Warehouses and small factories move pallets between floor, conveyor and low rack all day, and struggle to staff the work. They need an autonomous pallet forklift that fetches, lifts and sets down pallets by itself among people. A worker must also be able to drive it by hand, and push it clear when it is dead. The operator owns the trucks and pays for every repair, so worn parts must come out with hand tools. It works indoors on dry, level concrete. About 300 a year are wanted, as a middle-priced product.

| Need | Target |
|---|---|
| Rated load | 1000 kg, centred across the forks, 600 mm from their heel |
| Lift | 1000 mm, at 40 mm/s laden |
| Pallet | EN 13698-1, 800 x 1200, entered from the 800 side; openings 100 mm high, from 72.5 to 300 mm either side of the middle |
| Travel speed, laden | 1 m/s |
| Stop from that speed | within 1 m |
| Height at any lift, without load | up to 2200 mm |
| Width | up to 900 mm |
| Length in automatic travel | up to 2000 mm |
| Turning radius | up to 1450 mm |
| Mass | up to 500 kg |
| Door sills, laden | 5 mm |
| Work between charges | 1.5 h |
| Existing charging stations | two contacts, one above the other, 40 mm apart, centred 133 mm above the floor |
| Safety | ISO 3691-4; people detected all round the truck's path |
| Repair | drive tyre and battery changed in the truck |

## Design

**Where a tonne can stand on a 500 kg truck**

A counterbalanced truck is out. With 1150 mm forks, 850 mm of length is left for the machine. The load sits some 675 mm ahead of the front axle, a moment of 675 kg m. A 500 kg truck gives at most 425, even with all its mass at the far end. Legs outside the pallet need 800 + 2 x 80 = 960 mm of width, over the limit. So the legs go under the forks and into the pallet with them.

The load axle lies 1150 mm from the cover's face and the load's centre at 1130, so the load stands just inside the wheelbase. One steered drive wheel carries the other end, 1100 mm behind the load axle, between two sprung castors.

I estimate 2.7 kN on the laden drive wheel and 0.5 kN on the castors. That leaves 11 kN for the load rollers, 5.5 kN each. Each leg is a solid S355 bar, 80 x 50. At the mast's front it sees 5.5 kN x 740 mm over 33.3 cm³, or 122 MPa, and bends about 4 mm. A tube with 5 mm walls would bend nearly 8.

**Forks that hide a leg and still fit a 100 mm opening**

The lowered fork top is at 90 mm and the load roller is 74 high. A flat blade 12 thick would see 4.9 kN x 600 mm over 3.8 cm³, some 770 MPa. So each blade is a channel of 8 mm S355, 160 x 60, whose flanges hang beside the leg. It clears the leg's top by 4, and its flanges leave 12 on each side of the wheel housing for the axle's ends and the sensor conduit. The forks measure 570 over both, which leaves 15 a side in the pallet.

Ribs below and knees above carry the moment into the shank. Where the ribs end, the channel alone sees about 116 MPa under a spread load. The forks hang on a 30 mm shaft of 42CrMo4 and lean on the lower cross tube, so a bent fork can be replaced alone.

**One metre of lift under a 2.2 m ceiling**

A fixed mast 1510 high is enough, so a telescopic one would only add rollers. A ram acting directly needs about 50 + 2 x 1000 + 200 = 2250 mm when extended. I use a 500 mm stroke, doubled by one leaf chain over a sheave.

Load, carriage and forks weigh about 1100 kg: 10.8 kN at the forks and 21.6 kN at the ram. With friction I allow 23 kN, which is 11.7 MPa on the 50 mm bore. The relief valve opens at 13 MPa, or 25.5 kN. The 40 mm rod's head is unguided; as a cantilever 676 mm long, from the piston's guide, it buckles at about 142 kN. A pump of 2.4 L/min would give 2 x 20.4 = 41 mm/s only if it lost nothing. Pumps lose up to 10%, so I take one of 2.7 L/min: 2 x 22.9 x 0.9 = 41 mm/s.

The load acts 732 mm ahead of the chain, and the carriage's rollers are 350 apart: 9.81 x 732 / 350 / 2 = 10.3 kN on each, about 10.7 with the carriage's own weight. On a 28 mm wide track that is 590 MPa of contact pressure, and 630 at the relief. S355 first yields at 635. That leaves almost nothing in hand.

**A drive wheel that turns inside a small circle**

A motor beside the wheel, say 120 long and 120 in diameter, would sweep √(157² + 60²) = 168 mm round the steering axis. The castor wells begin at 170 and the skirt at 131. So the motor lies inside the wheel, with a 36:1 reducer, and the whole drive sweeps about 126.

Rolling at 2% needs 284 N, or 33 N m at the 230 mm wheel; the drive gives 91 rated and 234 peak. The motor is wound for 3200 rpm, since at 3000 a tyre worn by 6 mm would bring the truck down to 0.95 m/s. The hub's own two bearings carry the wheel load, so the reducer gives torque only. The yoke has a single cheek 15 thick. At its cable slot it sees about 45 MPa from the standing load, and (2.7 x 67.5 + 0.7 x 2.7 x 212) / 4.05 = 144 MPa if the tyre skids sideways.

Turning the tyre on the spot takes about 0.7 x 2.7 kN x 75 / √8 = 50 N m. A 400 W servo gives 150 through 40:1 and a 96:20 gear pair, and 300 at its current limit. The slewing ring bolts to a milled seat that is never welded, resting on three lugs, so that the welded plate cannot twist it. The column sees 112 MPa of shear at 300 N m.

**Driving by hand and seeing people**

A folding tiller stands on the steering column. A torque sensor lets the servo follow the hand. A 250 N gas spring raises the tiller, and in hand mode the truck brakes when it is upright or right down. Two corner scanners and a third between the legs watch the floor, with a rubber safety edge round the rear and along both flanks. It runs right to the body's front, as the last 65 would otherwise be bare. A lidar on the tower navigates, and cameras watch for obstacles and pallets. The safety controller cuts both feed and return of the brake, the lowering valve and the main and pump contactors.

**Made by saw, laser, brake and lathe**

Three hundred trucks a year don't repay casting or pressing tools. Plates are laser cut and bent, posts and tubes sawn, and round parts turned. Most structural parts are S355, and covers and lighter parts mild steel. Frames are welded in jigs and painted. Gears are hobbed and hardened 42CrMo4. Motors, reducers, bearings, rollers, castors, power pack, battery and controls are bought.

**Cables that move**

The carriage's cable runs in an energy chain of radius 45 beside the ram. The drive's cables drop through the slewing ring with a loop that twists ±90°, so no slip rings are needed. Slack loops serve the tiller.

**Assembly and repair**

Chassis and mast are welded first. Then come load rollers and castors, the ram, carriage, chain and forks, and the top beam with the tower. The bench-built drive rises from below. Power pack and wired panels slide in past the column, and the battery goes in last of all behind the cover, so it comes out first once the tiller, the cover, the ledge below it and the battery's stop are off.

To change the tyre, the rear goes on stands and the wheel is steered across. Its screws are undone through the rear hatch. Then the wheel is turned half round, and the tyre slides forward and comes down through the base plate. Two release screws free the brake of a dead truck; they face the hatch when the wheel is steered across the other way.

**The check**

- Rated load: not shown. Centred, the mast's track has under 1% in hand at the relief. A pallet 15 mm to one side, as its openings allow, can bring it to 630 x √(220 / 205) = 653 MPa, over the 635. It needs the hardened strips named under repair.
- Lift: the height is met at 1000 mm. The speed is to be tested: 41 mm/s rests on a guessed loss of 10% of the pump's flow, and one of 13% or more calls for a larger pump.
- Pallet: met, with 10 mm above the forks and 15 at each outer side.
- Speed: met, also with 6 mm worn off the tyre: 0.95 x 3200 / 3000 = 1.01 m/s. A new tyre could reach 1.07, so the controller holds the truck to 1 m/s; the tyre's diameter is set anew whenever a castor shim comes out, and when a new tyre goes on. Left at the worn 218, it would let the new tyre run at 230 / 218 = 1.06 m/s.
- Stopping: to be tested. The brake gives 4.5 x 36 / 0.115 = 1.4 kN; on 1450 kg that is 0.97 m/s², so the truck stops in about 0.52 m, plus the brake's delay. On a slick floor the wheel skids when braking forks first. For such floors the test must set a lower speed.
- Height 1963 of 2200, width 804 of 900, length 1795, or 1845 with a pallet, of 2000: met.
- Turning radius: met, 1300 mm of 1450.
- Mass: to be weighed. The estimated 450 kg of 500 leaves out the flanks' scanners and the track strips.
- Sills: missed from a standstill if the edge is square. The small load rollers then need 11 x tan 30° = 6.4 kN, and the drive wheel grips with about 1.9. Would the buyer accept ramps 50 long there? They need 11 x 5 / 50 + 0.3 = 1.4 kN. Rolling across is to be tested: it takes 11 kN x 5 mm = 55 J of the 725 J that the truck has at 1 m/s. With both castors raised by 5, 3.2 - 2 x (0.25 + 5 x 0.15) leaves 1.2 kN on the drive wheel.
- Work between charges: to be tested. 80% of 1440 Wh, at 355 W for driving, 120 for controls and 83 for ten full lifts an hour, gives about 2 h.
- Charging station: met, strips 40 apart centred at 133.
- Safety: missed in part. The scanners don't see a wedge of floor beside each flank, an estimated 0.15 and 0.07 m². Steered over 30°, the truck slows to 0.3 m/s, sounds, and needs the fields around the wedges clear; a person already standing in one is still unseen. Each flank needs a scanner of its own; their places are to be worked out.
- Repair: met for tyre and battery, and for load rollers and castors, held by circlips and screws; missed for the mast's track. The posts are welded to the chassis, so a worn track needs a workshop. The posts need hardened track strips, screwed on; the strips, and rollers or posts resized for them, are to be worked out.
- Driving by hand: to be tested. Even at 55°, the lowest angle at which it drives, the tiller's bar is only 2 mm behind the safety edge. An arm length that leaves room for the feet is to be worked out.
- Pushing a dead truck: to be tested. To reach the brake's release screws, the tiller must first turn the wheel across against the unpowered servo's 192:1 gearing. The laden tyre alone takes 50 / 0.36 = 139 N at each end of the bar. If the gearing's drag makes that too much, the brake needs a release within reach when the wheel is straight.
- Price: not costed yet, so a middle price isn't shown.

Two more hazards stay open. A load 100 mm off centre puts 74% on one fork. If the nearer post takes that whole share, its track reaches about 720 MPa and yields, so loads must be centred, and the strips sized for that share. The soft castors also let the truck heel, by an estimated 2 to 3° in a brake stop with the wheel steered across. With the forks up, such turns must be slower than 0.3 m/s; a brake test at full lift is to set the speed.

The model that follows has no flank scanners, track strips or longer tiller arm yet. It can't be released until all three are worked out and built in, the truck is costed, the tests are passed and the buyer has agreed to the ramps.

design.py (build123d, millimetres) builds the pieces and their assembly, and ends with product, the parts list, where each made piece names the folder of its shop programs. Part 1 of 5:

FILE: design.py
"""Autonomous pallet stacker, 1000 kg, 1 m lift. The forks point to +y; the cover's face is y = 0."""

import math
from collections import Counter, namedtuple

from build123d import *


# A turned piece along z: its first z, then (diameter, end z) steps outside and inside, (root diameter, from, to) grooves, and (diameter, z, depth, length) bevels.
Turned = namedtuple("Turned", "start outside inside grooves recesses edge bevels", defaults=((), (), (), 0.5, ()))
# A cased electrical unit with two mounting ears, and a terminal strip along one edge.
Case = namedtuple("Case", "width height depth fins", defaults=(0,))

# Standard parts
CLEAR = {3: 3.4, 4: 4.5, 5: 5.5, 6: 6.6, 8: 9, 10: 11, 12: 13.5, 16: 17.5}
CAP_HEAD = {3: 5.5, 4: 7, 5: 8.5, 6: 10, 8: 13, 10: 16, 12: 18}
BUTTON_HEAD = {4: 7.6, 5: 9.5, 6: 10.5, 8: 14, 10: 17.5}
SUNK_HEAD = 2.24
G38, G38_PITCH = 16.66, 1.337  # ISO 228 G3/8

# Body
BODY_HALF, BODY_Y, WALL_T, PLATE_T = 350, 297, 6, 8
INNER_HALF = BODY_HALF - WALL_T
SILL_Z, CREASE_Z, DECK_Z, SLOPE_Y = 48, 785, 855, 195
FLOOR_Z = SILL_Z + PLATE_T
SLOPE = math.degrees(math.atan2(DECK_Z - CREASE_Z, SLOPE_Y))
SKIRT_Y, SKIRT_CORNER, SKIRT_T, SKIRT_Z = -84, 50, 3, 290
VENT, VENT_Z, SKIRT_CAP, SKIRT_CAP_AT = (28, 6), 263, (60, 34), (-203, 227)
SKIRT_CAP_HOLE = (46, 20)
HATCH_HALF, HATCH_TOP, HATCH_GAP, HATCH_SCREW = 131, 165, 1, (122, 155)
HATCH_TONGUE, JAMB, JAMB_T = (80, 175), (-10, 22), 5  # the tongue lies behind the charging block
SLOT_X, SLOT_Y, SLOT_Z = 218, 37, (143, 189)
LEDGE_Z, LEDGE_INSET, LEDGE_Y = 313, 2, -0.5
LEDGE_SCREW, LEDGE_FOOT = (312, 19), ((-26, 33), (-33, 14))
COVER_T, COVER_GAP, COVER_LIP, COVER_END = 2, 1.5, 20, 212
COVER_Z = SKIRT_Z + SKIRT_T
COVER_HOLES, COVER_OPENING = [(-28, 14), (-9, 14)], (42, 38)
DECK_T, DECK_Y = 3, COVER_END + COVER_GAP
RAIL_Y, COVER_SCREW_Y, DECK_SCREW_Y, DECK_SCREW_X = (195, 230), 203, 222, (-300, -100, 100, 300)
RAIL_Z = DECK_Z - DECK_T - PLATE_T
SIDE_SCREWS = [(156, 508), (242, 508)]
DRIVE_PLATE_T, DRIVE_PLATE_Y, DRIVE_TONGUE, DRIVE_WELL, TYRE_WELL, CABLE_WELL = 10, 6, 145, 256, (120, 233), 112
GEAR_CASE = [(140, SKIRT_Y + SKIRT_T), (140, 110), (25, 232)]
CASTOR_AT, CASTOR_H, CASTOR_TRAIL, CASTOR_D, CASTOR_W = (235, 165), 160, 35, 100, 40
CASTOR_HOLES, CASTOR_WELL, CASTOR_PLATE_T, CASTOR_PAD = (80, 60), 184, 10, (104, 84)
CASTOR_SHIM_T, CASTOR_SHIMS = 1, 6  # one comes out for each mm that the tyre wears
BRIDGE_Y, BRIDGE_Z, BRIDGE_T, BRIDGE_DROP = 22, 775, 6, 48
EDGE_D, EDGE_X, EDGE_Y, EDGE_R, EDGE_END = 28, 388, -101, 105, BODY_Y + PLATE_T
BUMPER, EDGE_FOOT, EDGE_WALL = (8, 25), 6, 2.5  # flat bar behind the safety edge; the edge's foot lies 6 inside its centre line
BUMPER_IN, EDGE_LEAD_D = EDGE_FOOT + BUMPER[0], 6
TAB_T, TAB_W, TAB_HEEL, TAB_REACH, TAB_REAR_X, TAB_SIDE_Y = 6, 40, 12, 56, 170, (40, 210)
BUMPER_Z = SILL_Z - TAB_T + BUMPER[1] / 2
CHARGE_Z, CHARGE_BLOCK, STRIP, STRIP_PITCH, STRIP_SUNK = 133, (172, 88, 16), (156, 24, 6), 40, 4
STRIP_R, STRIP_SCREW_X, BLOCK_SCREW_X, CHARGE_LEAD_X = 3.5, 20, 24, 62
CHARGE_BLOCK_R, STRIP_PLAY, BLOCK_RECESS, CHARGE_LEAD_D = 4, 0.4, (10, 8), 22
NUT_PLATE, POCKET_Z = (70, 16, 5), 135
SCANNER_AT, SCANNER_Z, SCANNER_W, SCANNER_HOLES, SCANNER_WINDOW = (297, -28), 100, 60, (36, 44), (48, 58)
SCANNER_R, SCANNER_WEB, SCANNER_FOOT, SCANNER_BOLTS = 15, -34, -70, [(-56, -15), (-56, 15)]
FORK_SCANNER_AT = (115, 365)  # looks ahead under the forks, which travel 300 up

# Legs and load rollers
LEG_X, LEG_W, LEG_Z, LEG_R, LEG_END = 205, 80, (28, 78), 4, 1065
AXLE_Y, ROLLER_D, ROLLER_W = 1150, 74, 96  # the roller stays under the top of its housing, so a lowered fork cannot lie on it
AXLE_Z = ROLLER_D / 2
HOUSING_HALF, HOUSING_T, HOUSING_Y, HOUSING_NOSE, HOUSING_KEEL = 60, 8, (1010, 1250), 34, 18
PACKER_T, PACKER_Y, RIB_Y = HOUSING_HALF - HOUSING_T - LEG_W / 2, 1040, 1092
LOAD_AXLE = Turned(-125, [(19.98, 0), (26, 3)], grooves=[(19, -121.8, -120.5)])
AXLE_SPACER = Turned(0, [(27, 3.8)], [(20.2, 3.8)], edge=0.3)

# Mast
MAST_Y = BODY_Y + PLATE_T
# Rated load puts 10.7 kN on each main roller: 590 MPa on its track, and 630 at the relief, where S355 begins to yield at 635.
MAST_HALF, MAST_TOP, POST_DEPTH, POST_FLANGE, POST_T = 235, 1510, 105, 42, 12
POST_Y = MAST_Y + POST_DEPTH / 2
BEAM_Y, BEAM_T, BEAM_H = 266, 10, 62
BEAM_TAB, BEAM_TAB_AT = (28, 28, 3), (-248, 282)
BEAM_SCREW_Z, BEAM_SCREW_PITCH, STOP_BLOCK, STOP_BLOCK_X, OVERTRAVEL = 1487, 40, (30, 54, 20), 175, 5
MAST_SHIM_T = 1.5  # between each post and the top beam's end; 0 to 3 as each welded mast needs
BEAM_HALF = MAST_HALF + MAST_SHIM_T + BEAM_T
FOOT_T, FOOT_Z, FOOT_END = 20, 50, 440
CHAIN_SLOT, ANCHOR_Z, ANCHOR_T, TUNNEL_HALF, TUNNEL_Y = 42, 520, 20, 52, 260
CLAMP_Z, CLAMP_HALF, SADDLE_T = 465, 34, 12
PAD_T, PAD_Y, PAD_Z, PAD_SCREW_Y, PAD_SCREW_PITCH = 12, (312, 412), (1235, 1365), 324, 60
SWITCH_Y, SWITCH_Z, END_SWITCH, SWITCH_PITCH = 382, (125, 1425), (50, 32, 18), 18

# Tower and screen
TOWER_Y, TOWER_W, TOWER_T, TOWER_R, TOWER_TOP = 170, 100, 5, 10, 1822
SHELF_T, SHELF_HALF, SHELF_Y, SHELF_DROP = 8, 92, 112, 40
SHELF_SCREW_X, SHELF_SCREW_Z, GUSSET_X, GUSSET = (-72, -26, 26, 72), 1483, 47, (70, 38, 5)
TOWER_FOOT, TOWER_SCREWS, TOWER_WAY = (168, 116, 4), (146, 88), 60
SHELF_Z = MAST_TOP + SHELF_T
TOWER_Z = SHELF_Z + TOWER_FOOT[2]
HEAD_T, HEAD_HALF, HEAD_Y, LEVEL_PITCH, LEVEL_GAP = 5, 68, (-56, 80), 80, 8
LIDAR_PLATE, LIDAR_D, LIDAR_H, LIDAR_CAP, LIDAR_HOLES, LIDAR_WAY = (112, 20), 85, 66, 42, (44, 44), 24
LIDAR_Z = TOWER_TOP + HEAD_T + LEVEL_GAP + LIDAR_PLATE[1]
CAMERA, CAMERA_Y, CAMERA_Z, CAMERA_ARM, CAMERA_SCREW_X, CAMERA_WAY = (68, 58, 56), 66, 1806, 28, 20, 16
CAMERA_BRACKET_T, SCREEN_BRACKET_T, LEVEL_NUT_H = 4, 5, 2.5
CAMERA_CENTRE = (0, -15, 5)  # from its tilt axis
SCREEN, SCREEN_AT, DISPLAY, VESA = (300, 206, 50), (-189, 250, 1300), (262, 180), 75  # VESA 75, M4
ANTENNA_X, ANTENNA_H = (-112, 128), 50

# Ram and chain
LIFT, RAM_Y, CHAIN_D, CHAIN_R = 1000, 340, 16, 58
STROKE = LIFT / 2
BASE_H, BASE_TOP, PORT_Z, PORT_FACE, PORT_FLAT, BASE_SCREW_X = 42, 50, 18, 27, 31, 22
PORT_WAY, PORT_WINDOW = 40, 45  # room for the hose nut in the bulkhead, and for its spanner in the base plate
WELD_BEVEL, SEAL_LEAD = (3, 3), (0.5, 2)
RAM_BASE = Turned(-5, [(19.6, 0), (60, BASE_H), (50.85, BASE_TOP)], bevels=[(60, BASE_H, *WELD_BEVEL)])
BARREL_L, LEAK_Z, ROD_L, PISTON_H, GLAND_IN = 586, 553, 560, 50, 28
ROD_THREAD, GLAND_THREAD = (16, 2), (54, 1.5)
# The bore is relieved at the weld; piston seal and O-ring each enter over a cone of 15 degrees, and the leak hole lies above the first.
BARREL = Turned(0, [(60, BARREL_L)], [(51, 10), (50, 549), (51, 568.5), (GLAND_THREAD[0], BARREL_L)], recesses=[(54.4, 568.5, 572.5)],
                bevels=[(60, 0, *WELD_BEVEL), (50, 10, *SEAL_LEAD), (50, 549, *SEAL_LEAD), (51, 568.5, 0.65, 2.5)])
# The piston is solid and screws into the rod, so no oil passes along a thread.
# Its guide ring lies lowest and the gland's highest: 68 apart at full lift.
PISTON = Turned(0, [(49.5, PISTON_H), (ROD_THREAD[0], PISTON_H + 26)], grooves=[(42, 27, 33.3), (46.9, 4, 19), (13, PISTON_H, PISTON_H + 4)])
ROD = Turned(0, [(40, ROD_L)], edge=1)
GLAND = Turned(0, [(50.94, 12), (GLAND_THREAD[0], GLAND_IN), (62, 48)], [(40.5, 44), (45, 48)], [(47, 3, 6.3), (51.6, 24, GLAND_IN)], [(43.1, 22, 37), (48, 13, 19.3), (48, 42, 46)])
# Wiper 40 x 48 x 4/7, as (diameter, z): its foot lies in the gland's top groove, and its lip stands out through the 45 bore.
WIPER = [(41, 0), (48, 0), (48, 3.9), (44.6, 3.9), (44.6, 5.6), (40.6, 7), (38.6, 7), (38.6, 6.4), (41, 3.9)]
PISTON_PINS, GLAND_PINS, SPANNER_HOLE = 33, 55, (4, 5)
# Blind holes: drill, its depth, thread, its depth
PORT_TAP, OIL_WAY, OIL_RISER = (15.25, 18, G38, 14), (8, PORT_FACE + 5), (6, BASE_TOP - PORT_Z)
BASE_TAP, ROD_TAP, PISTON_TAP = (6.8, 21, 8, 18), (10.25, 30, 12, 25), (14, 34, ROD_THREAD[0], 30)
SHEAVE_UP, SHEAVE_GAP, CROSSHEAD, SHEAVE_CHEEK_T = 81, 22.25, (76, 50, 15), 10
ROD_SEAT = (40.15, 4)  # centres the crosshead on the rod
SHEAVE = Turned(-20, [(124, 20)], [(71.99, -1), (66, 1), (71.99, 20)], [(2 * CHAIN_R - CHAIN_D, -13, 13)])
SHEAVE_PIN = Turned(-70, [(29.98, 0), (36, 4)], grooves=[(28.6, -66.6, -65)])
ANCHOR_SLOT, ANCHOR_FLOOR, ANCHOR_PIN_Z, ANCHOR_UP, LINK_END = (2.3, 7.5), 20, 31, 22, 56  # two slots for the inner link of leaf chain BL544
ANCHOR_NOSE = 7.8  # beyond the pin, as on the ISO 4347 clevis for BL544: the chain's next link clears it
ANCHOR = Turned(-70, [(16, 0), (28, ANCHOR_PIN_Z + ANCHOR_NOSE)], grooves=[(13, -4, 0)], edge=1)
CHAIN_PIN = Turned(-31.5, [(5.95, 0), (9, 2)], grooves=[(5, -29, -28.25)], edge=0.3)
PISTON_Z = FOOT_Z + BASE_TOP + STROKE
CROSSHEAD_Z = PISTON_Z + PISTON_H + ROD_L - ROD_SEAT[1]
SHEAVE_Z = CROSSHEAD_Z + SHEAVE_UP

# Carriage and forks, raised
FORK_Z = 90 + LIFT
CROSS_Y, CROSS_H, CROSS_T, CROSS_R, CROSS_Z = (415, 465), 60, 5, 8, (FORK_Z + 35, FORK_Z + 345)
CARRIAGE_Z = (CROSS_Z[0] - CROSS_H / 2, CROSS_Z[1] + CROSS_H / 2)
WINDOW_Z = (CROSS_Z[0] + CROSS_H / 2, CROSS_Z[1] - CROSS_H / 2)
CHEEK_X, CHEEK_T, SHAFT_Y, SHAFT_HOLE, BOSS_R = 288, 12, 505, 30.4, 30
ROLLER_PLATE_X, ROLLER_PLATE_T, ROLLER_PLATE_Y = 174, 15, 318
MAST_ROLLER_Z, ROLLER_EAR = (FORK_Z + 30, FORK_Z + 380), ((335, 345, 385), FORK_Z + 410)
ROLLER_X = ROLLER_PLATE_X + ROLLER_PLATE_T
# Combined bearings with weld-in studs. The side roller sits in the stud and is set to the mast there; rated load 100 off centre puts 2.8 kN on it (585 MPa).
MAST_ROLLER, STUD_COLLAR, STUD_L = (35, 80, 28), 4.5, 21
SIDE_ROLLER, SIDE_ROLLER_OUT = (12, 30, 20), 18.5
# The load presses the lower rollers on the rear flanges and the upper ones on the front flanges.
TRACK_PLAY = (POST_DEPTH - MAST_ROLLER[1]) / 2 - POST_T
MAST_ROLLERS = [(POST_Y - TRACK_PLAY, MAST_ROLLER_Z[0]), (POST_Y + TRACK_PLAY, MAST_ROLLER_Z[1])]
FORK_SHAFT = Turned(-305, [(30, 305)], grooves=[(28.6, -301.9, -300.3), (28.6, 300.3, 301.9)], edge=1)
SLEEVE, SHAFT_LUG_X = (38, 3.5, 42), 152
UPRIGHT_W, CHAIN_LUG_Y = 80, (381, 455)
FORK_W, FORK_H, FORK_T, FORK_BEND, FORK_L = 160, 60, 8, 18, 1150  # 570 over both: 15 a side in EN 13698-1 pallets, and 95 under their far cross board
SHANK, SHANK_T, SHANK_R, SHANK_H, HEEL_T, HEEL_H = (80, 50), 8, 12, 375, 15, 80
FORK_TIP = FORK_L + SHANK[1] / 2
FORK_TONGUE, NOSE_HALF, NOSE_T, NOSE_EYE, NOSE_BACK, FORK_LEAD = 130, 36, 5, 22, 12, (68, -30)
KNEE, KNEE_TOE, SENSOR_L, SENSOR_PLUG = (160, 20), 14, 40, Turned(0, [(15, 22), (10, 35)])
FORK_RIB, FORK_RIB_X, CONDUIT, LOAD_CENTRE = (350, 15), 50.5, (8, 1, 850), 600
ROOT_FACE, RIB_BEVEL_L = 2, 100  # single-bevel butt welds to ISO 9692-1 at the heel
ENCODER, ENCODER_AT, ENCODER_SCREWS, WIRE_AT = (36, 95, 132), (UPRIGHT_W / 2, 425, 1260), [(15, 15), (15, 117)], (58, 495)
PALLET_CAMERA, PALLET_CAMERA_Z, DETECTOR_AT = (80, 45, 35), 1222, (-28, FORK_Z - 28)  # the detector faces the pallet's middle block
VISION, VISION_Z, VISION_FINS = (64, 110, 44), 1340, 6
# Energy chain to the carriage: its moving strand, its bend radius, and the ends that it hangs from
CARRIER_D, CARRIER_R, CARRIER_Y, CARRIER_END, CARRIER_SCREWS, CARRIER_LUG_T = 16, 45, 324, (22, 40), [(7, 10), (7, 30)], 5
CARRIER_GAP, CARRIER_HANGER = 12, 30  # the arm passes the ram's head by this gap
CARRIER_X = -(CROSSHEAD[0] + CARRIER_D) / 2 - CARRIER_GAP - CARRIER_LUG_T
CARRIER_Z, CARRIER_LOOP_Z = (750, FORK_Z + 225), 730
PALLET_Y, PALLET_HALF, PALLET_DECK, CARTON_H = (615, 1385), 380, 23, 782

# Steering
STEER_Y, STEER_RANGE, WHEEL_D, WHEEL_W = 50, 90, 230, 75
WHEEL_Z = WHEEL_D / 2
YOKE_Z, YOKE_T, YOKE_D, YOKE_CHEEK, YOKE_CHEEK_R = 234, 10, 246, (-75, -60), 72
MODULE, RING_TEETH, PINION_TEETH, BACKLASH = 2.5, 96, 20, 0.15
PINION_Y = STEER_Y + MODULE * (RING_TEETH + PINION_TEETH) / 2
RING_GEAR = Turned(0, [(MODULE * (RING_TEETH + 2), 16)], [(168, 13), (210.05, 16)])
# The slewing ring sits on true faces. Below, the yoke is faced after welding, round a pilot for the ground ring gear.
# Above is a milled seat that is never welded; it bears on three lugs only, so that the welded drive plate cannot twist it.
FACING, SEAT_PILOT, YOKE_PILOT = 2, 119.92, 167.92
SEAT_H, SEAT_BOSS, SEAT_D, SEAT_WELL, SEAT_WASHER_T = 18, 166, 170, 180, 2
SEAT_LUGS, SEAT_LUG_D = [(0, STEER_Y - 106), *[(83 * side, STEER_Y + 66) for side in (-1, 1)]], 28
YOKE_DRAINS = (65, 4, 45)  # they also take the screws of the facing fixture
PINION, PINION_Z, KEY = Turned(0, [(MODULE * (PINION_TEETH + 2), 20)], [(20, 20)]), 245, (6, 16)  # DIN 6885 key
KEY_FLOOR, KEYWAY_TOP = 6.5, 12.8
SLEW, SLEW_H, SLEW_Z, SLEW_OUTER, SLEW_INNER = (120, 165, 210), 20, (257, 260), (95, 8, 22.5), (71, 8, 22.5)
GEARBOX_FLANGE, GEARBOX_HOLES, GEARBOX_PILOT, STEER_MOTOR_H = 96, (78, 78), 60, 230
GEARBOX_SEAT = GEARBOX_PILOT + 0.2
SEAT_Z = SLEW_Z[1] + SLEW_H
SEAT_LUG_Z = SKIRT_Z - SEAT_Z
# The slewing seat's two dowels and the gearbox's pilot hold the gears' centre distance; the jig for the dowel holes is located in the pilot's seat.
SEAT_DOWEL, DOWEL = (66, STEER_Y + 72), Turned(-20, [(6.03, 0)])
DOWEL_SEAT = 6.05
SEAT_SLOT, SEAT_SLOT_AT = (8, 6.1), (-SEAT_DOWEL[0], SEAT_DOWEL[1])  # takes the seat's left dowel, and points at the right one
COLUMN_D, COLUMN_WALL, COLUMN_TOP, CROSS_PIN_Z, CROSS_HOLE = 25, 5, 828, 820, 8.1
# The bush's spigot bears in the bridge, against tiller and steering stops. A mandrel in the welding jig holds that bore on the steering axis.
BUSH_D, BUSH_SCREW_X, BUSH_SCREW_HOLE, BUSH_WASHER_T = 35, 23.5, 7.5, 2.5
COLUMN_BUSH = Turned(-6, [(BUSH_D - 0.2, 0), (58, 6)], [(COLUMN_D + 0.2, 6)])
COLUMN = Turned(0, [(COLUMN_D, COLUMN_TOP - YOKE_Z)], [(COLUMN_D - 2 * COLUMN_WALL, COLUMN_TOP - YOKE_Z)], edge=1)
TORQUE_SENSOR, TORQUE_SENSOR_Z = (18, 22, 40), 700
STOP_LUG, STOP_LUG_Z, STEER_STOP, STOP_X, HOME_Y = (26, 43, 10), 757, (24, 15, 10), 40, STEER_Y + 37
STOP_Y = STEER_Y - (STOP_LUG[0] + STEER_STOP[1]) / 2

# Hub drive, along the wheel's axis from the middle of the tread
MOTOR_HOUSING = Turned(-60, [(140, -42), (120, -32), (109.99, 32), (59.97, 35)], [(98, -56), (96.05, 10), (84, 20), (35, 30), (30, 35)])
# The end shield's bearing floats on a disc spring; its seat closes by up to 0.03 as the shield is pressed in.
END_SHIELD = Turned(-76, [(90, -60), (98.08, -56)], [(20, -66.9), (35.03, -56)])
SHIELD_FLAT, SHIELD_PLAY = 42, 0.3  # the flat lies parallel to the glands', and leads the brake's torque into the yoke cheek
BEARING_SPRING = (22.4, 34.6, 0.5, 1.2)  # bore, outside, thickness and free height
ROTOR_SHAFT = Turned(-92, [(11.98, -68), (17.01, -56), (21.96, 5), (26, 12), (22, 20), (17.01, 31), (13.98, 55)])
SHAFT_FLATS = [(5, (ROTOR_SHAFT.start, -80)), (6, (36, 55))]
MAGNET_CARRIER = Turned(-110, [(10, ROTOR_SHAFT.start), (6.04, -84)], edge=0.3)
WHEEL_HUB, TYRE_FLANGE = Turned(-40, [(169.94, 32)], [(135, -32), (139.99, 32)]), 134
HUB_SPACER = Turned(-16, [(118, 16)], [(110.2, 16)])
OUTPUT_Z, CUP_SHIM_T = 98, 1  # the shim is chosen to the measured gap, so that the cup pulls on no bearing
DRIVE_CUP = Turned(33, [(TYRE_FLANGE - 0.06, WHEEL_W / 2), (169, 44), (128, 107)], [(120, OUTPUT_Z + CUP_SHIM_T), (32, 107)])
HOUSING_BOLTS, REDUCER_BOLTS, OUTPUT_BOLTS, HUB_BOLTS, BRAKE_BOLTS, ENCODER_BOLTS = (61, 6, 30), (48, 6, 0), (30, 6, 0), (77.5, 8, 0), (36, 3, 0), (16, 2, 90)
STATOR_Z, MOTOR_LEAD_X, BRAKE_Z, BRAKE_D, ENCODER_END, LEAD_HOLE_Z = (-40, 10), -51, (-106, -76), 84, -122, 212
HOUSING_TAP, BRAKE_TAP, HUB_TAP, MAGNET_SEAT, RELEASE_SCREWS = (6.8, 14.5, 8, 12), (3.3, 14, 4, 12), (5, 18, 6, 15), (6.1, 2), (30, 2, 90)
REDUCER_TAP, REDUCER_SEAT, CARRIER_SEAT = (5, 17, 6, 14), 86, (6.1, 9)
# Each phase is a single core of 6 mm2, and enters the motor by a gland M12 x 1.5 on a milled flat. Encoder and brake leads lie between the phases.
PHASE_D, SIGNAL_D, LEAD_PITCH, YOKE_SLOT, CHEEK_SLOT = 6, 4, 9, (52, 14), (36, 16)
LEADS = {k: SIGNAL_D if k % 2 else PHASE_D for k in range(-2, 3)}
PHASES = [k for k, d in LEADS.items() if d == PHASE_D]
LEAD_FLAT, LEAD_TAP, LEAD_WAY, STATOR_TERMINALS = 64, (10.5, 11.5, 12, 9), (7, 24), (32, 42)

# Tiller
SOCKET_Z, TILLER_BASE_Z, TILLER_BASE_T, TILLER_BASE = 789, 829, 6, ((-27, 27), (-24, 62))
SOCKET = Turned(0, [(35, TILLER_BASE_Z - SOCKET_Z)], [(COLUMN_D + 0.1, TILLER_BASE_Z - SOCKET_Z)])
PIVOT, STOP_R, FOLD, LUG_X, LUG_T, EAR_T = (95, 872), 20, 65, 11.5, 8, 4
ARM_Y, ARM_W, ARM_T, ARM_R, ARM_Z = 68, 40, 2, 4, (934, 1082)
GUARD_T, GUARD_OUT, GUARD_L, GUARD_LEAN = 1.5, 22, 145, 5
SPRING_FOOT, SPRING_HEAD = (52, 860), (ARM_Y, 1062)
SPRING_L = math.dist(SPRING_FOOT, SPRING_HEAD)
SPRING_LEAN = math.degrees(math.asin((SPRING_HEAD[0] - SPRING_FOOT[0]) / SPRING_L))
PIVOT_PIN = Turned(-52, [(11.95, 0), (17, 3)], grooves=[(11.5, -49.4, -48.3)])
TILLER_HEAD, TILLER_HEAD_R, TILLER_CAP_T, BAR_D, BAR_HALF, GRIP_D, THROTTLE = (112, 60), 6, 3, 18, 180, 23, (46, 15)
BAR_Z = ARM_Z[1] + TILLER_HEAD[1] / 2
LIFT_BUTTON_X, THROTTLE_LEAD, THROTTLE_SCREW, HEAD_WAY, HEAD_WAY_AT = 30, 17, 10, 16, (8, 8)
TILLER_CABLE_D, TILLER_CABLE_AT, EDGE_CLIP = 5, (9, 9), (10, 9, 1.5)
# Slack for steering and folding, as the (y, z) of each loop's crest and trough
TILLER_LOOP, SENSOR_LOOP = ((205, 980), (130, 902)), ((107, 935), (90, 912))
BELLY_SWITCH, BELLY_SCREW_X, BELLY_LEAD = (96, 44, 8), 40, (9, 16)
DRIVE_ZONE, VANE_R, TILLER_SENSOR_R = (15, 55), 25, 20  # between these angles of fold the ears' vanes cover their sensors; outside them the truck brakes

# Deck controls, in 22.3 holes to IEC 60947-5-1
CONTROL_Y, STOP_BUTTON_X, SELECTOR_X, KEY_SWITCH_X, DISCONNECT_X = 255, -304, -243, -182, 286
CONTROL_HOLE, DISCONNECT_PITCH = 22.3, 46
CHARGE_SOCKET_X = 110

# Supply and controls
BATTERY, BATTERY_AT, TRAY_T, STRAP_W, STRAP_SCREW_X, STRAP_TOE = (200, 240, 152), (-210, 162), 2, 40, 118, 127
PLUG_X, PLUG_T, PLUG_Z = (20, 60, 100), 21, (15, 62)
BATTERY_STOP_X, BATTERY_STOP_SCREWS = -250, [(-15, -19), (15, -19)]
PACK_AT, PACK_BLOCK, PACK_SCREW_X, PACK_AXIS = (215, BODY_Y, 550), (110, 124, 60), 41, -69
TANK, PUMP_MOTOR = (130, 200), (114, 165)
PRESSURE_SENSOR = Turned(-10, [(10, 0), (19, 32), (12, 42)])
PANEL_Y, PANEL_T, PANEL_Z, PANEL_SCREWS, PANEL_ARM, PANEL_EDGE, PANEL_FLOAT = 98, 4, (476, 756), [(40, 742), (128, 742)], 260, 18, 3
DUCT_Z, DUCT_X, DUCT_L, DUCT_H, ROW_GAP, TERMINAL_UP, EAR = 620, 180, 292, 40, 40, 26, 12
CASES = {
    "Computer": Case(170, 88, 60, 12), "Network switch": Case(50, 80, 60), "Fuse box": Case(104, 70, 50),
    "Main contactor": Case(50, 60, 55), "Pump contactor": Case(50, 60, 55), "Charge contactor": Case(30, 55, 45),
    "PLC": Case(80, 90, 60), "Safety controller": Case(70, 90, 85), "Branch fuses": Case(34, 80, 45), "Traction drive": Case(120, 90, 55, 9),
    "Steering drive": Case(80, 90, 45, 6), "Converter": Case(90, 70, 40, 7), "Sounder": Case(40, 40, 38),
    "Inertial unit": Case(40, 36, 36), "Radio": Case(48, 100, 40), "Junction box": Case(70, 40, 36)}
UPPER_ROW = {"Computer": -235, "Network switch": -90, "Pump contactor": 89, "Main contactor": 166, "Fuse box": 270}
LOWER_ROW = {"PLC": -283, "Safety controller": -182, "Branch fuses": 48, "Steering drive": 130, "Traction drive": 260}
CONVERTER_AT, SOUNDER_AT, INERTIAL_AT, RADIO_AT, JUNCTION_AT = (-215, 610), (-100, 570), (250, 70), (375, 1225), (-103, FORK_Z + 322)
CHARGE_CONTACTOR_AT = (122, 75)
BOARD, BOARD_AT, BOARD_HOLES, BOARD_SPACER = (110, 70, 1.6), (-77, 535), (100, 60), 10
BOARD_PLUGS = {"Pump contactor": (-35, 27), "Lowering valve": (-21, 27), "Brake": (-7, 27), "Main contactor": (7, 27), "Charge contactor": (21, 27), "Sounder": (35, 27),
               "Stop feed": (-34, -27), "Stop return": (-28.5, -3), "Converter": (-21, -27), "PLC": (20, -27)}

# Cable ways, each with a grommet or a socket
GROMMET_D, MAST_GROMMET_D, MAST_WAY, TILLER_WAY = 18, 32, (-215, 278), (0, 245)
CABLE_EYE_Z, BEAM_WAY_Z, TILLER_PLUG = 1180, 1485, Turned(-14, [(16, 0), (20, 4), (14, 34)])
SCANNER_WAY, CHARGE_WAY, HOSE_WAY = (324, 70), (170, 70), (85, 240)
EDGE_WAY, EDGE_GROMMET_D = (SCANNER_WAY[1] + 3, 76), 12
BULKHEAD_WAYS = {"carriage": (CARRIER_X - 2 * CARRIER_R, 820), "leak": (78, FOOT_Z + BASE_H + LEAK_Z), "switch": (-252, 500), "scanner": (FORK_SCANNER_AT[0], 470)}

# Turns that point a piece's z axis along the truck's axes
RIGHT, LEFT, AHEAD, BACK, DOWN = Rot(0, 90, 0), Rot(0, -90, 0), Rot(-90, 0, 0), Rot(90, 0, 0), Rot(180, 0, 0)
HALF_TURN = Rot(0, 0, 180)
CUT = Mode.SUBTRACT


# Features that many pieces share

def both(v):
    return -v, v


def middle(span):
    return sum(span) / 2


def length(span):
    return abs(span[1] - span[0])


def grid(x_pitch, y_pitch, at=(0, 0)):
    return [(at[0] + x, at[1] + y) for x in both(x_pitch / 2) for y in both(y_pitch / 2)]


def circle_of(radius, count, first, at=(0, 0)):
    angles = [math.radians(first + 360 * k / count) for k in range(count)]
    return [(at[0] + radius * math.cos(a), at[1] + radius * math.sin(a)) for a in angles]


def mirrored(points):
    return [*points, *((-x, y) for x, y in reversed(points))]


def area(xs, ys, r=0, mode=Mode.ADD):
    with Locations((middle(xs), middle(ys))):
        RectangleRounded(length(xs), length(ys), r, mode=mode) if r else Rectangle(length(xs), length(ys), mode=mode)


def circles(points, d, mode=CUT):
    with Locations(*points):
        Circle(d / 2, mode=mode)


def block(xs, ys, zs, mode=Mode.ADD):
    with Locations((middle(xs), middle(ys), middle(zs))):
        Box(length(xs), length(ys), length(zs), mode=mode)


def disc(d, zs, mode=Mode.ADD, at=(Pos(),)):
    with Locations(*[(Pos(*p) if isinstance(p, tuple) else p) * Pos(Z=middle(zs)) for p in at]):
        Cylinder(d / 2, length(zs), mode=mode)


def holes(places, d, depth):
    """Holes that go in against the z axis of each place."""
    disc(d, (-depth, 0), CUT, places)


def blind_holes(places, d, depth, thread=0, thread_depth=0):
    """Drilled holes that end in the drill's point; tapped, if a thread is given."""
    point = d / 2 / math.tan(math.radians(59))
    holes(places, d, depth)
    with Locations(*[p * Pos(Z=-depth - point / 2) for p in places]):
        Cone(0, d / 2, point, mode=CUT)
    if thread:
        holes(places, thread, thread_depth)


def countersinks(places, thread, depth):
    r = SUNK_HEAD * thread / 2
    holes(places, CLEAR[thread], depth)
    with Locations(*[p * Pos(Z=-r / 2) for p in places]):
        Cone(0, r, r, mode=CUT)


def strip(points, t, r):
    """Section of folded sheet: one face runs through the points, the metal lies to its left, and r is the inside radius."""
    near = [Vector(*p) for p in points]
    ways = [(b - a).normalized() for a, b in zip(near, near[1:])]
    lefts = [Vector(-w.Y, w.X) for w in ways]
    far = [p + (a + b) * (t / (1 + a.dot(b))) for p, a, b in zip(near, [lefts[0], *lefts], [*lefts, lefts[-1]])]
    with BuildSketch() as s:
        Polygon(*near, *reversed(far), align=None)
        for p, q, a, b in zip(near[1:], far[1:], ways, ways[1:]):
            inside, outside = (q, p) if a.cross(b).Z > 0 else (p, q)
            fillet(s.vertices().sort_by_distance(inside)[0], r)
            fillet(s.vertices().sort_by_distance(outside)[0], r + t)
    return s.sketch


def box_section(w, h, wall, r):
    with BuildSketch() as s:
        RectangleRounded(w, h, r)
        RectangleRounded(w - 2 * wall, h - 2 * wall, r - wall, mode=CUT)
    return s.sketch


def hexagon(flats, z):
    with BuildSketch(Plane.XY.offset(z)) as s:
        RegularPolygon(flats / 2, 6, major_radius=False)
    return s.sketch


def contour(turned, inside=False):
    """(diameter, z) corners of a turned outline, with a lead-in chamfer on each edge that stands out."""
    steps, way = (turned.inside, -1) if inside else (turned.outside, 1)
    points, z, bevels = [], turned.start, {bevel[:2]: bevel[2:] for bevel in turned.bevels}
    for k, (d, end) in enumerate(steps):
        rises = [way * (d - steps[n][0]) / 2 if 0 <= n < len(steps) else math.inf for n in (k - 1, k + 1)]
        first, last = (bevels.get((d, at), 2 * [turned.edge if rise > turned.edge else 0]) for at, rise in zip((z, end), rises))
        points += [(d - 2 * way * first[0], z), (d, z + first[1]), (d, end - last[1]), (d - 2 * way * last[0], end)]
        z = end
    return list(dict.fromkeys(points))


def half_section(turned):
    outside = contour(turned)
    inside = contour(turned, True) or [(0, outside[0][1]), (0, outside[-1][1])]
    with BuildSketch(Plane.XZ) as s:
        Polygon(*[(d / 2, z) for d, z in outside + inside[::-1]], align=None)
        for root, *zs in turned.grooves:
            area((root / 2, root), zs, mode=CUT)
        for root, *zs in turned.recesses:
            area((0, root / 2), zs, mode=CUT)
    return s.sketch


def gear_outline(teeth):
    """Involute teeth of 20 degrees, the first of them on +x."""
    pitch, pressure = MODULE * teeth / 2, math.radians(20)
    base, root, tip = pitch * math.cos(pressure), pitch - 1.25 * MODULE, pitch + MODULE

    def flank(r, side, k):
        roll = math.acos(min(base / r, 1))
        half = (math.pi * MODULE / 2 - BACKLASH) / (2 * pitch) + math.tan(pressure) - pressure - math.tan(roll) + roll
        return Vector(r, 0).rotate(Axis.Z, 360 * k / teeth + side * math.degrees(half))

    low = max(base, root)
    with BuildSketch() as s:
        with BuildLine():
            for k in range(teeth):
                for side in both(1):
                    Spline(*[flank(low + (tip - low) * f, side, k) for f in (0, 0.15, 0.4, 0.7, 1)])
                    if root < base:
                        Line(flank(root, side, k), flank(base, side, k))
                Line(flank(tip, -1, k), flank(tip, 1, k))
                Line(flank(root, 1, k), flank(root, -1, k + 1))
        make_face()
    return s.sketch


def turned_piece(turned):
    with BuildPart() as p:
        revolve(half_section(turned), Axis.Z)
    return p.part


def ring(bore, outside, zs):
    with BuildPart() as p:
        disc(outside, zs)
        disc(bore, zs, CUT)
    return p.part


def ear_holes(name):
    case = CASES[name]
    return [Pos(x, 8 + case.height / 2) for x in both((case.width + EAR) / 2)]


def case_place(name):
    """Where a cased unit hangs: its terminals face the cable duct, or the way its cable comes."""
    if name in UPPER_ROW:
        return Pos(UPPER_ROW[name], PANEL_Y, DUCT_Z + ROW_GAP) * BACK
    if name in LOWER_ROW:
        return Pos(LOWER_ROW[name], PANEL_Y, DUCT_Z - ROW_GAP) * BACK * HALF_TURN
    return {"Converter": Pos(CONVERTER_AT[0], BODY_Y, CONVERTER_AT[1]) * BACK * HALF_TURN,
            "Sounder": Pos(SOUNDER_AT[0], BODY_Y, SOUNDER_AT[1]) * BACK * HALF_TURN,
            "Inertial unit": Pos(*INERTIAL_AT, SKIRT_Z) * HALF_TURN,
            "Charge contactor": Pos(*CHARGE_CONTACTOR_AT, SKIRT_Z) * HALF_TURN,
            "Radio": Pos(-MAST_HALF - PAD_T, *RADIO_AT) * Rot(0, 0, -90) * BACK,
            "Junction box": Pos(JUNCTION_AT[0], CROSS_Y[0], JUNCTION_AT[1]) * BACK}[name]


def case_holes(*names):
    return [case_place(name) * hole for name in names for hole in ear_holes(name)]


# Chassis. Its plates are drawn from the truck's own datum, as they lie in the welding jig.

def make_bulkhead():
    with BuildPart() as p:
        with BuildSketch(Plane.XZ):
            area(both(INNER_HALF + WALL_T / 2), (LEG_Z[0], DECK_Z - DECK_T))
            area(both(CHAIN_SLOT), (ANCHOR_Z, DECK_Z), mode=CUT)
            circles([(0, FLOOR_Z + PORT_WAY / 2 - 4)], PORT_WAY)
            circles(BULKHEAD_WAYS.values(), GROMMET_D)
            circles([(x, CLAMP_Z) for x in both(CLAMP_HALF)], CLEAR[8])
            circles([(PACK_AT[0] + x, PACK_AT[2]) for x in both(PACK_SCREW_X)], CLEAR[10])
        extrude(amount=-PLATE_T)
        holes([Pos(Y=-BODY_Y) * at for at in case_holes("Converter", "Sounder")], 4, PLATE_T)
    return p.part


def side_wall(side):
    with BuildPart() as p:
        with BuildSketch(Plane.YZ):
            Polygon((0, SILL_Z), (BODY_Y, SILL_Z), (BODY_Y, DECK_Z), (SLOPE_Y, DECK_Z), (0, CREASE_Z), align=None)
            area((0, SLOT_Y), SLOT_Z, mode=CUT)
            if side < 0:
                circles([EDGE_WAY], EDGE_GROMMET_D)
        extrude(amount=side * WALL_T)
        countersinks([Pos(side * WALL_T, *at) * Rot(0, side * 90, 0) for at in SIDE_SCREWS], 4, WALL_T)
    return p.part


def make_left_wall():
    return side_wall(-1)


def make_right_wall():
    return side_wall(1)


def tab_places():
    """Each bumper tab's screw, with x pointing out to the bar."""
    sides = [Pos(s * (EDGE_X - TAB_REACH), y) * Rot(0, 0, 90 - s * 90) for s in both(1) for y in TAB_SIDE_Y]
    return sides + [Pos(x, EDGE_Y + TAB_REACH) * Rot(0, 0, -90) for x in both(TAB_REAR_X)]


def scanner_places():
    return [Pos(s * SCANNER_AT[0], SCANNER_AT[1]) * Rot(0, 0, 90 - s * 90) for s in both(1)]


def make_base_plate():
    with BuildPart() as p:
        with BuildSketch() as s:
            area(both(INNER_HALF), (SKIRT_Y + SKIRT_T, BODY_Y))
            chamfer(s.vertices().group_by(Axis.Y)[0], SKIRT_CORNER - SKIRT_T)
            circles([(0, STEER_Y)], DRIVE_WELL)
            # With the truck's rear on stands and the drive steered across, cup and tyre slide forward off the hub and come down through here.
            area(both(TYRE_WELL[0]), (STEER_Y, TYRE_WELL[1]), 8, CUT)
            area(both(DRIVE_WELL / 4), (SKIRT_Y, STEER_Y), mode=CUT)
            circles(mirrored([CASTOR_AT]), CASTOR_WELL)
            area(both(PORT_WINDOW), (BODY_Y - PORT_WINDOW, BODY_Y + PORT_WINDOW), 10, CUT)
        extrude(amount=-PLATE_T)
        holes(tab_places(), 6, PLATE_T)
        holes([at * Pos(*bolt) for at in scanner_places() for bolt in SCANNER_BOLTS], 6, PLATE_T)
    return p.part


def dowel_holes():
    return mirrored([SEAT_DOWEL])


def make_drive_plate():
    with BuildPart() as p:
        with BuildSketch():
            area(both(INNER_HALF), (DRIVE_PLATE_Y, BODY_Y))
            area(both(DRIVE_TONGUE), (SKIRT_Y + SKIRT_T, STEER_Y))
            circles([(0, STEER_Y)], SEAT_WELL)
            circles([(0, PINION_Y)], GEARBOX_SEAT)
            circles(mirrored([SCANNER_WAY]), GROMMET_D)
            circles([CHARGE_WAY, HOSE_WAY], MAST_GROMMET_D)
            circles(SEAT_LUGS, 10)
            circles(dowel_holes(), 6)
        extrude(amount=-DRIVE_PLATE_T)
        straps = [(BATTERY_AT[0] + x, BATTERY_AT[1]) for x in both(STRAP_SCREW_X)]
        stops = [(BATTERY_STOP_X + x, BATTERY_AT[1] - BATTERY[1] / 2 + y) for x, y in BATTERY_STOP_SCREWS]
        holes(grid(*GEARBOX_HOLES, (0, PINION_Y)) + mirrored([LEDGE_SCREW]) + straps + stops, 6, DRIVE_PLATE_T)
        holes([Pos(Z=-SKIRT_Z) * at for at in case_holes("Inertial unit", "Charge contactor")], 4, DRIVE_PLATE_T)
    return p.part


def make_slewing_seat():
    axis = [(0, STEER_Y)]
    with BuildPart() as p:
        with BuildSketch(Plane.XY.offset(SEAT_LUG_Z)):
            circles(axis, SEAT_D, Mode.ADD)
            circles(SEAT_LUGS, SEAT_LUG_D, Mode.ADD)
            # Each lug's flanks are tangent to the ring.
            for lug in SEAT_LUGS:
                arm = Vector(lug) - Vector(*axis)
                left, right = (arm.normalized().rotate(Axis.Z, turn) for turn in both(math.degrees(math.acos((SEAT_D - SEAT_LUG_D) / 2 / arm.length))))
                Polygon(Vector(*axis) + left * SEAT_D / 2, Vector(lug) + left * SEAT_LUG_D / 2, Vector(lug) + right * SEAT_LUG_D / 2, Vector(*axis) + right * SEAT_D / 2, align=None)
        extrude(amount=SEAT_H - SEAT_LUG_Z)
        disc(SEAT_BOSS, (0, SEAT_LUG_Z), at=axis)
        disc(SEAT_PILOT, (-FACING, 0), at=axis)
        with BuildSketch():
            circles(axis, CABLE_WELL, Mode.ADD)
            circles(circle_of(*SLEW_INNER, *axis), CLEAR[8], Mode.ADD)
            circles(SEAT_LUGS, CLEAR[10], Mode.ADD)
            circles([SEAT_DOWEL], DOWEL_SEAT, Mode.ADD)
            with Locations(SEAT_SLOT_AT):
                SlotOverall(*SEAT_SLOT)
        extrude(amount=SEAT_H, both=True, mode=CUT)
    return p.part


def make_castor_plate():
    with BuildPart() as p:
        with BuildSketch():
            area((-CASTOR_PAD[0] / 2 - 5, INNER_HALF - CASTOR_AT[0]), (-CASTOR_PAD[1] / 2 - 5, BODY_Y - CASTOR_AT[1]), 12)
            circles(grid(*CASTOR_HOLES), 8)
        extrude(amount=CASTOR_PLATE_T / 2, both=True)
    return p.part


def make_castor_shim():
    with BuildPart() as p:
        with BuildSketch():
            RectangleRounded(*CASTOR_PAD, 8)
            circles(grid(*CASTOR_HOLES), CLEAR[8])
        extrude(amount=CASTOR_SHIM_T)
    return p.part


def skirt_line(inset, end):
    """The skirt's plan with its bevelled corners, so far inside its outer face."""
    half, rear, corner = BODY_HALF - inset, SKIRT_Y + inset, SKIRT_CORNER - inset * (2 - math.sqrt(2))
    return mirrored([(-half, end), (-half, rear + corner), (corner - half, rear)])

def hatch_outline(gap):
    with BuildSketch(Plane.XZ.offset(-SKIRT_Y)) as s:
        for half, top in ((HATCH_HALF, HATCH_TOP), HATCH_TONGUE):
            area(both(half + gap), (SILL_Z, top + gap))
    return s.sketch


def make_skirt():
    with BuildPart() as p:
        extrude(Pos(Z=SILL_Z) * strip(skirt_line(0, 0), SKIRT_T, SKIRT_T), SKIRT_Z - SILL_Z)
        for side in both(1):
            block((side * SLOT_X, side * BODY_HALF), (SKIRT_Y, 0), SLOT_Z, CUT)
            with BuildSketch(Plane(Pos(side * (BODY_HALF - SKIRT_CORNER / 2), SKIRT_Y + SKIRT_CORNER / 2, VENT_Z) * Rot(0, 0, side * 45) * BACK)):
                SlotOverall(*VENT)
            extrude(amount=2 * SKIRT_T, both=True, mode=CUT)
        extrude(hatch_outline(HATCH_GAP), -SKIRT_T, mode=CUT)
        with BuildSketch(Plane.XZ.offset(-SKIRT_Y)), Locations(SKIRT_CAP_AT):
            SlotOverall(*SKIRT_CAP_HOLE)
        extrude(amount=-SKIRT_T, mode=CUT)
    return p.part


def make_hatch():
    """Carries the charging block, and tips out over the bumper. With the drive steered across, it uncovers the tyre's screws one way, and brake, encoder and housing screws the other."""
    with BuildPart() as p:
        extrude(hatch_outline(0), -SKIRT_T)
        face = Pos(0, SKIRT_Y, CHARGE_Z) * BACK
        holes([face * Pos(x, 0) for x in both(BLOCK_SCREW_X)], CLEAR[5], SKIRT_T)
        holes([face * Pos(CHARGE_LEAD_X, z) for z in both(STRIP_PITCH / 2)], GROMMET_D, SKIRT_T)
        holes([Pos(x, SKIRT_Y, HATCH_SCREW[1]) * BACK for x in both(HATCH_SCREW[0])], CLEAR[5], SKIRT_T)
    return p.part


def make_hatch_jamb():
    with BuildPart() as p:
        with BuildSketch(Plane.XZ):
            area(JAMB, (FLOOR_Z, HATCH_TONGUE[1]), 3)
            circles([(0, HATCH_SCREW[1])], 5)
        extrude(amount=JAMB_T / 2, both=True)
    return p.part


def make_nut_plate():
    with BuildPart() as p:
        with BuildSketch():
            RectangleRounded(*NUT_PLATE[:2], 3)
            circles(mirrored([(BLOCK_SCREW_X, 0)]), 5)
        extrude(amount=-NUT_PLATE[2])
    return p.part


def make_scanner_pocket():
    """Shuts the scanner's slot off from the drive wheel."""
    with BuildPart() as p:
        extrude(strip([(SLOT_X, SKIRT_Y + SKIRT_T), (SLOT_X, SLOT_Y), (INNER_HALF, SLOT_Y)], SKIRT_T, SKIRT_T), POCKET_Z - FLOOR_Z, both=True)
        holes([Pos(SCANNER_WAY[0], SLOT_Y) * BACK], GROMMET_D, SKIRT_T)
    return p.part


def make_gear_case_wall():
    with BuildPart() as p:
        extrude(strip([*GEAR_CASE, (0, GEAR_CASE[-1][1])], SKIRT_T, SKIRT_T), (SKIRT_Z - DRIVE_PLATE_T - YOKE_Z) / 2, both=True)
    return p.part


def make_gear_case_floor():
    with BuildPart() as p:
        with BuildSketch():
            Polygon(*mirrored(GEAR_CASE), align=None)
            circles([(0, STEER_Y)], YOKE_D + 8)
            area(both(20), (SKIRT_Y, STEER_Y), mode=CUT)
        extrude(amount=-SKIRT_T)
    return p.part


def make_chain_tunnel():
    with BuildPart() as p:
        depth = TUNNEL_Y - BODY_Y
        extrude(strip([(-TUNNEL_HALF, 0), (-TUNNEL_HALF, depth), (TUNNEL_HALF, depth), (TUNNEL_HALF, 0)], SKIRT_T, SKIRT_T), DECK_Z - DECK_T - ANCHOR_Z)
    return p.part


def make_anchor_block():
    with BuildPart() as p:
        with BuildSketch():
            area(both(CHAIN_SLOT - 0.2), (TUNNEL_Y + SKIRT_T - RAM_Y + CHAIN_R, MAST_Y - RAM_Y + CHAIN_R))
            Circle(CLEAR[16] / 2, mode=CUT)
        extrude(amount=ANCHOR_T)
    return p.part


def make_bridge():
    front = PANEL_Y + PANEL_T + BRIDGE_T
    with BuildPart() as p:
        extrude(Plane.YZ * strip([(front, -BRIDGE_DROP), (front, 0), (BRIDGE_Y, 0)], BRIDGE_T, 10), INNER_HALF, both=True)
        holes([(0, STEER_Y)], BUSH_D, BRIDGE_T)
        holes([(0, HOME_Y)], 8, BRIDGE_T)
        holes(mirrored([(BUSH_SCREW_X, STEER_Y)]), 4, BRIDGE_T)
        holes([Pos(x, front, z - BRIDGE_Z) * AHEAD for x, z in mirrored(PANEL_SCREWS)], 6, BRIDGE_T)
    return p.part


def make_steering_stop():
    with BuildPart() as p:
        Box(*STEER_STOP)
    return p.part


def make_deck_rail():
    with BuildPart() as p:
        with BuildSketch():
            area(both(INNER_HALF), RAIL_Y)
            circles([(x, y) for x in DECK_SCREW_X for y in (COVER_SCREW_Y, DECK_SCREW_Y)], 6)
        extrude(amount=PLATE_T)
    return p.part


def make_leg():
    with BuildPart() as p:
        with BuildSketch(Plane.XZ):
            RectangleRounded(LEG_W, length(LEG_Z), LEG_R)
        extrude(amount=MAST_Y - LEG_END)
    return p.part


def make_foot_plate():
    with BuildPart() as p:
        with BuildSketch():
            area(both(LEG_X - LEG_W / 2), (MAST_Y - RAM_Y, FOOT_END - RAM_Y))
            with Locations((WIRE_AT[0], (WIRE_AT[1] - RAM_Y) / 2)):
                SlotCenterToCenter(WIRE_AT[1] - RAM_Y, 30, rotation=90)
            circles([(0, 0)], 20)
            circles([(0, CHAIN_R)], 24)
        extrude(amount=-FOOT_T)
        countersinks([Pos(x, 0, -FOOT_T) * DOWN for x in both(BASE_SCREW_X)], 8, FOOT_T)
        holes([(WIRE_AT[0], WIRE_AT[1] - RAM_Y)], 6, FOOT_T)
        holes([Pos(*FORK_SCANNER_AT) * Pos(x, y - RAM_Y) for x, y in SCANNER_BOLTS], 6, FOOT_T)
    return p.part


def make_saddle():
    with BuildPart() as p:
        with BuildSketch():
            area(both(CLAMP_HALF - 10), (MAST_Y - RAM_Y, -20))
            Circle(BARREL.outside[0][0] / 2, mode=CUT)
        extrude(amount=SADDLE_T / 2, both=True)
    return p.part


def make_right_wheel_cheek():
    rear, front = (y - AXLE_Y for y in HOUSING_Y)
    low, top = (z - AXLE_Z for z in LEG_Z)
    keel = HOUSING_KEEL - AXLE_Z
    with BuildPart() as p:
        path = [(HOUSING_HALF, rear), (HOUSING_HALF, front - HOUSING_NOSE), (HOUSING_HALF - HOUSING_NOSE + 4, front), (0, front)]
        extrude(Pos(Z=keel) * strip(path, HOUSING_T, 10), top - keel)
        with BuildSketch(Plane.YZ):
            Polygon((rear, keel), (-35, keel), (-50, low), (rear, low), align=None)
            Polygon((20, keel), (front, keel), (front, 0), (50, 0), align=None)
            Circle(20.25 / 2)
        extrude(amount=HOUSING_HALF, mode=CUT)
    return p.part


def make_left_wheel_cheek():
    right = make_right_wheel_cheek()
    with BuildPart() as p:
        mirror(right, Plane.YZ)
    return p.part


def make_packer():
    with BuildPart() as p:
        Box(PACKER_T, 40, length(LEG_Z) - 14)
    return p.part


def make_wheel_rib():
    with BuildPart() as p:
        Box(2 * (HOUSING_HALF - HOUSING_T), PLATE_T, length(LEG_Z))
    return p.part


def post(side):
    """A channel, standing on the middle of its back."""
    with BuildPart() as p:
        with BuildSketch():
            area(both(POST_DEPTH / 2), (0, POST_FLANGE))
            area(both(POST_DEPTH / 2 - POST_T), (POST_T, POST_FLANGE), mode=CUT)
        extrude(amount=MAST_TOP - LEG_Z[1])
        holes([Pos(x, 0, BEAM_SCREW_Z - LEG_Z[1]) * BACK for x in both(BEAM_SCREW_PITCH / 2)], 10, POST_T)
        if side < 0:
            holes([Pos(POST_Y - SWITCH_Y, 0, z + step - LEG_Z[1]) * BACK for z in SWITCH_Z for step in both(SWITCH_PITCH / 2)], 4, POST_T)
    return p.part


def make_left_post():
    return post(-1)


def make_right_post():
    return post(1)


def make_cable_eye():
    with BuildPart() as p:
        with BuildSketch():
            Circle(MAST_GROMMET_D / 2 + 6)
            area(both(POST_FLANGE / 2), (0, MAST_Y - MAST_WAY[1]))
            Circle(MAST_GROMMET_D / 2, mode=CUT)
        extrude(amount=-DECK_T)
    return p.part


def make_mast_pad():
    with BuildPart() as p:
        with BuildSketch(Plane.YZ):
            area(PAD_Y, PAD_Z, 5)
            circles([(PAD_SCREW_Y, SCREEN_AT[2] + z) for z in both(PAD_SCREW_PITCH / 2)], 6)
        extrude(amount=-PAD_T)
        holes([Pos(X=MAST_HALF) * at for at in case_holes("Radio")], 4, PAD_T)
    return p.part


# Covers and bumper

def make_cover():
    half, top = INNER_HALF - COVER_GAP, DECK_Z - DECK_T + COVER_T
    knee = (top - CREASE_Z) / math.tan(math.radians(SLOPE))
    lip_z = (COVER_Z + 2 * COVER_LIP, CREASE_Z - 2 * COVER_LIP)
    with BuildPart() as p:
        path = [(COVER_END, top), (knee, top), (0, CREASE_Z), (0, COVER_Z), (LEDGE_SCREW[1] + 12, COVER_Z)]
        extrude(Plane.YZ * strip(path, COVER_T, COVER_T), half, both=True)
        # The lower flange is left only as two feet, which drop over the heads of the ledge screws.
        block(both(LEDGE_SCREW[0] - 25), (0, STEER_Y), (COVER_Z, COVER_Z + 3 * COVER_T), CUT)
        block(both(SEAT_D / 2 + 10), (0, COVER_T), (COVER_Z, LEDGE_Z - SKIRT_T - 1), CUT)  # clears the slewing seat, behind the ledge
        holes([(*at, COVER_Z + COVER_T) for at in mirrored([LEDGE_SCREW])], CAP_HEAD[6] + 0.4, COVER_T)
        # Side lips, with a relief at each end
        for side in both(1):
            block((side * half, side * (half - 3 * COVER_T)), (0, COVER_T), (lip_z[0] - 2 * COVER_T, lip_z[1] + 2 * COVER_T), CUT)
        extrude(Pos(Z=lip_z[0]) * strip([(-half, COVER_LIP), (-half, 0), (half, 0), (half, COVER_LIP)], COVER_T, COVER_T), length(lip_z))
        with BuildSketch(Plane(Pos(Z=CREASE_Z) * Rot(SLOPE, 0, 0))):
            with Locations((0, STEER_Y / math.cos(math.radians(SLOPE)))):
                SlotOverall(*COVER_OPENING, rotation=90)
            circles(COVER_HOLES, 5, Mode.ADD)
        extrude(amount=-COVER_T, mode=CUT)
        holes([(x, COVER_SCREW_Y, top) for x in DECK_SCREW_X], CLEAR[6], COVER_T)
    return p.part


def make_deck():
    with BuildPart() as p:
        with BuildSketch():
            area(both(INNER_HALF - COVER_GAP), (DECK_Y, MAST_Y), 2)
            area(both(CHAIN_SLOT), (TUNNEL_Y + SKIRT_T, POST_Y), 4, CUT)
            circles([(x, DECK_SCREW_Y) for x in DECK_SCREW_X], CLEAR[6])
            circles([(x, CONTROL_Y) for x in (STOP_BUTTON_X, SELECTOR_X, KEY_SWITCH_X, CHARGE_SOCKET_X, DISCONNECT_X)], CONTROL_HOLE)
            circles([(DISCONNECT_X + x, CONTROL_Y) for x in both(DISCONNECT_PITCH / 2)], CLEAR[5])
            circles([MAST_WAY], MAST_GROMMET_D)
            circles([TILLER_WAY], TILLER_PLUG.outside[0][0] + 0.3)
        extrude(amount=-DECK_T)
    return p.part
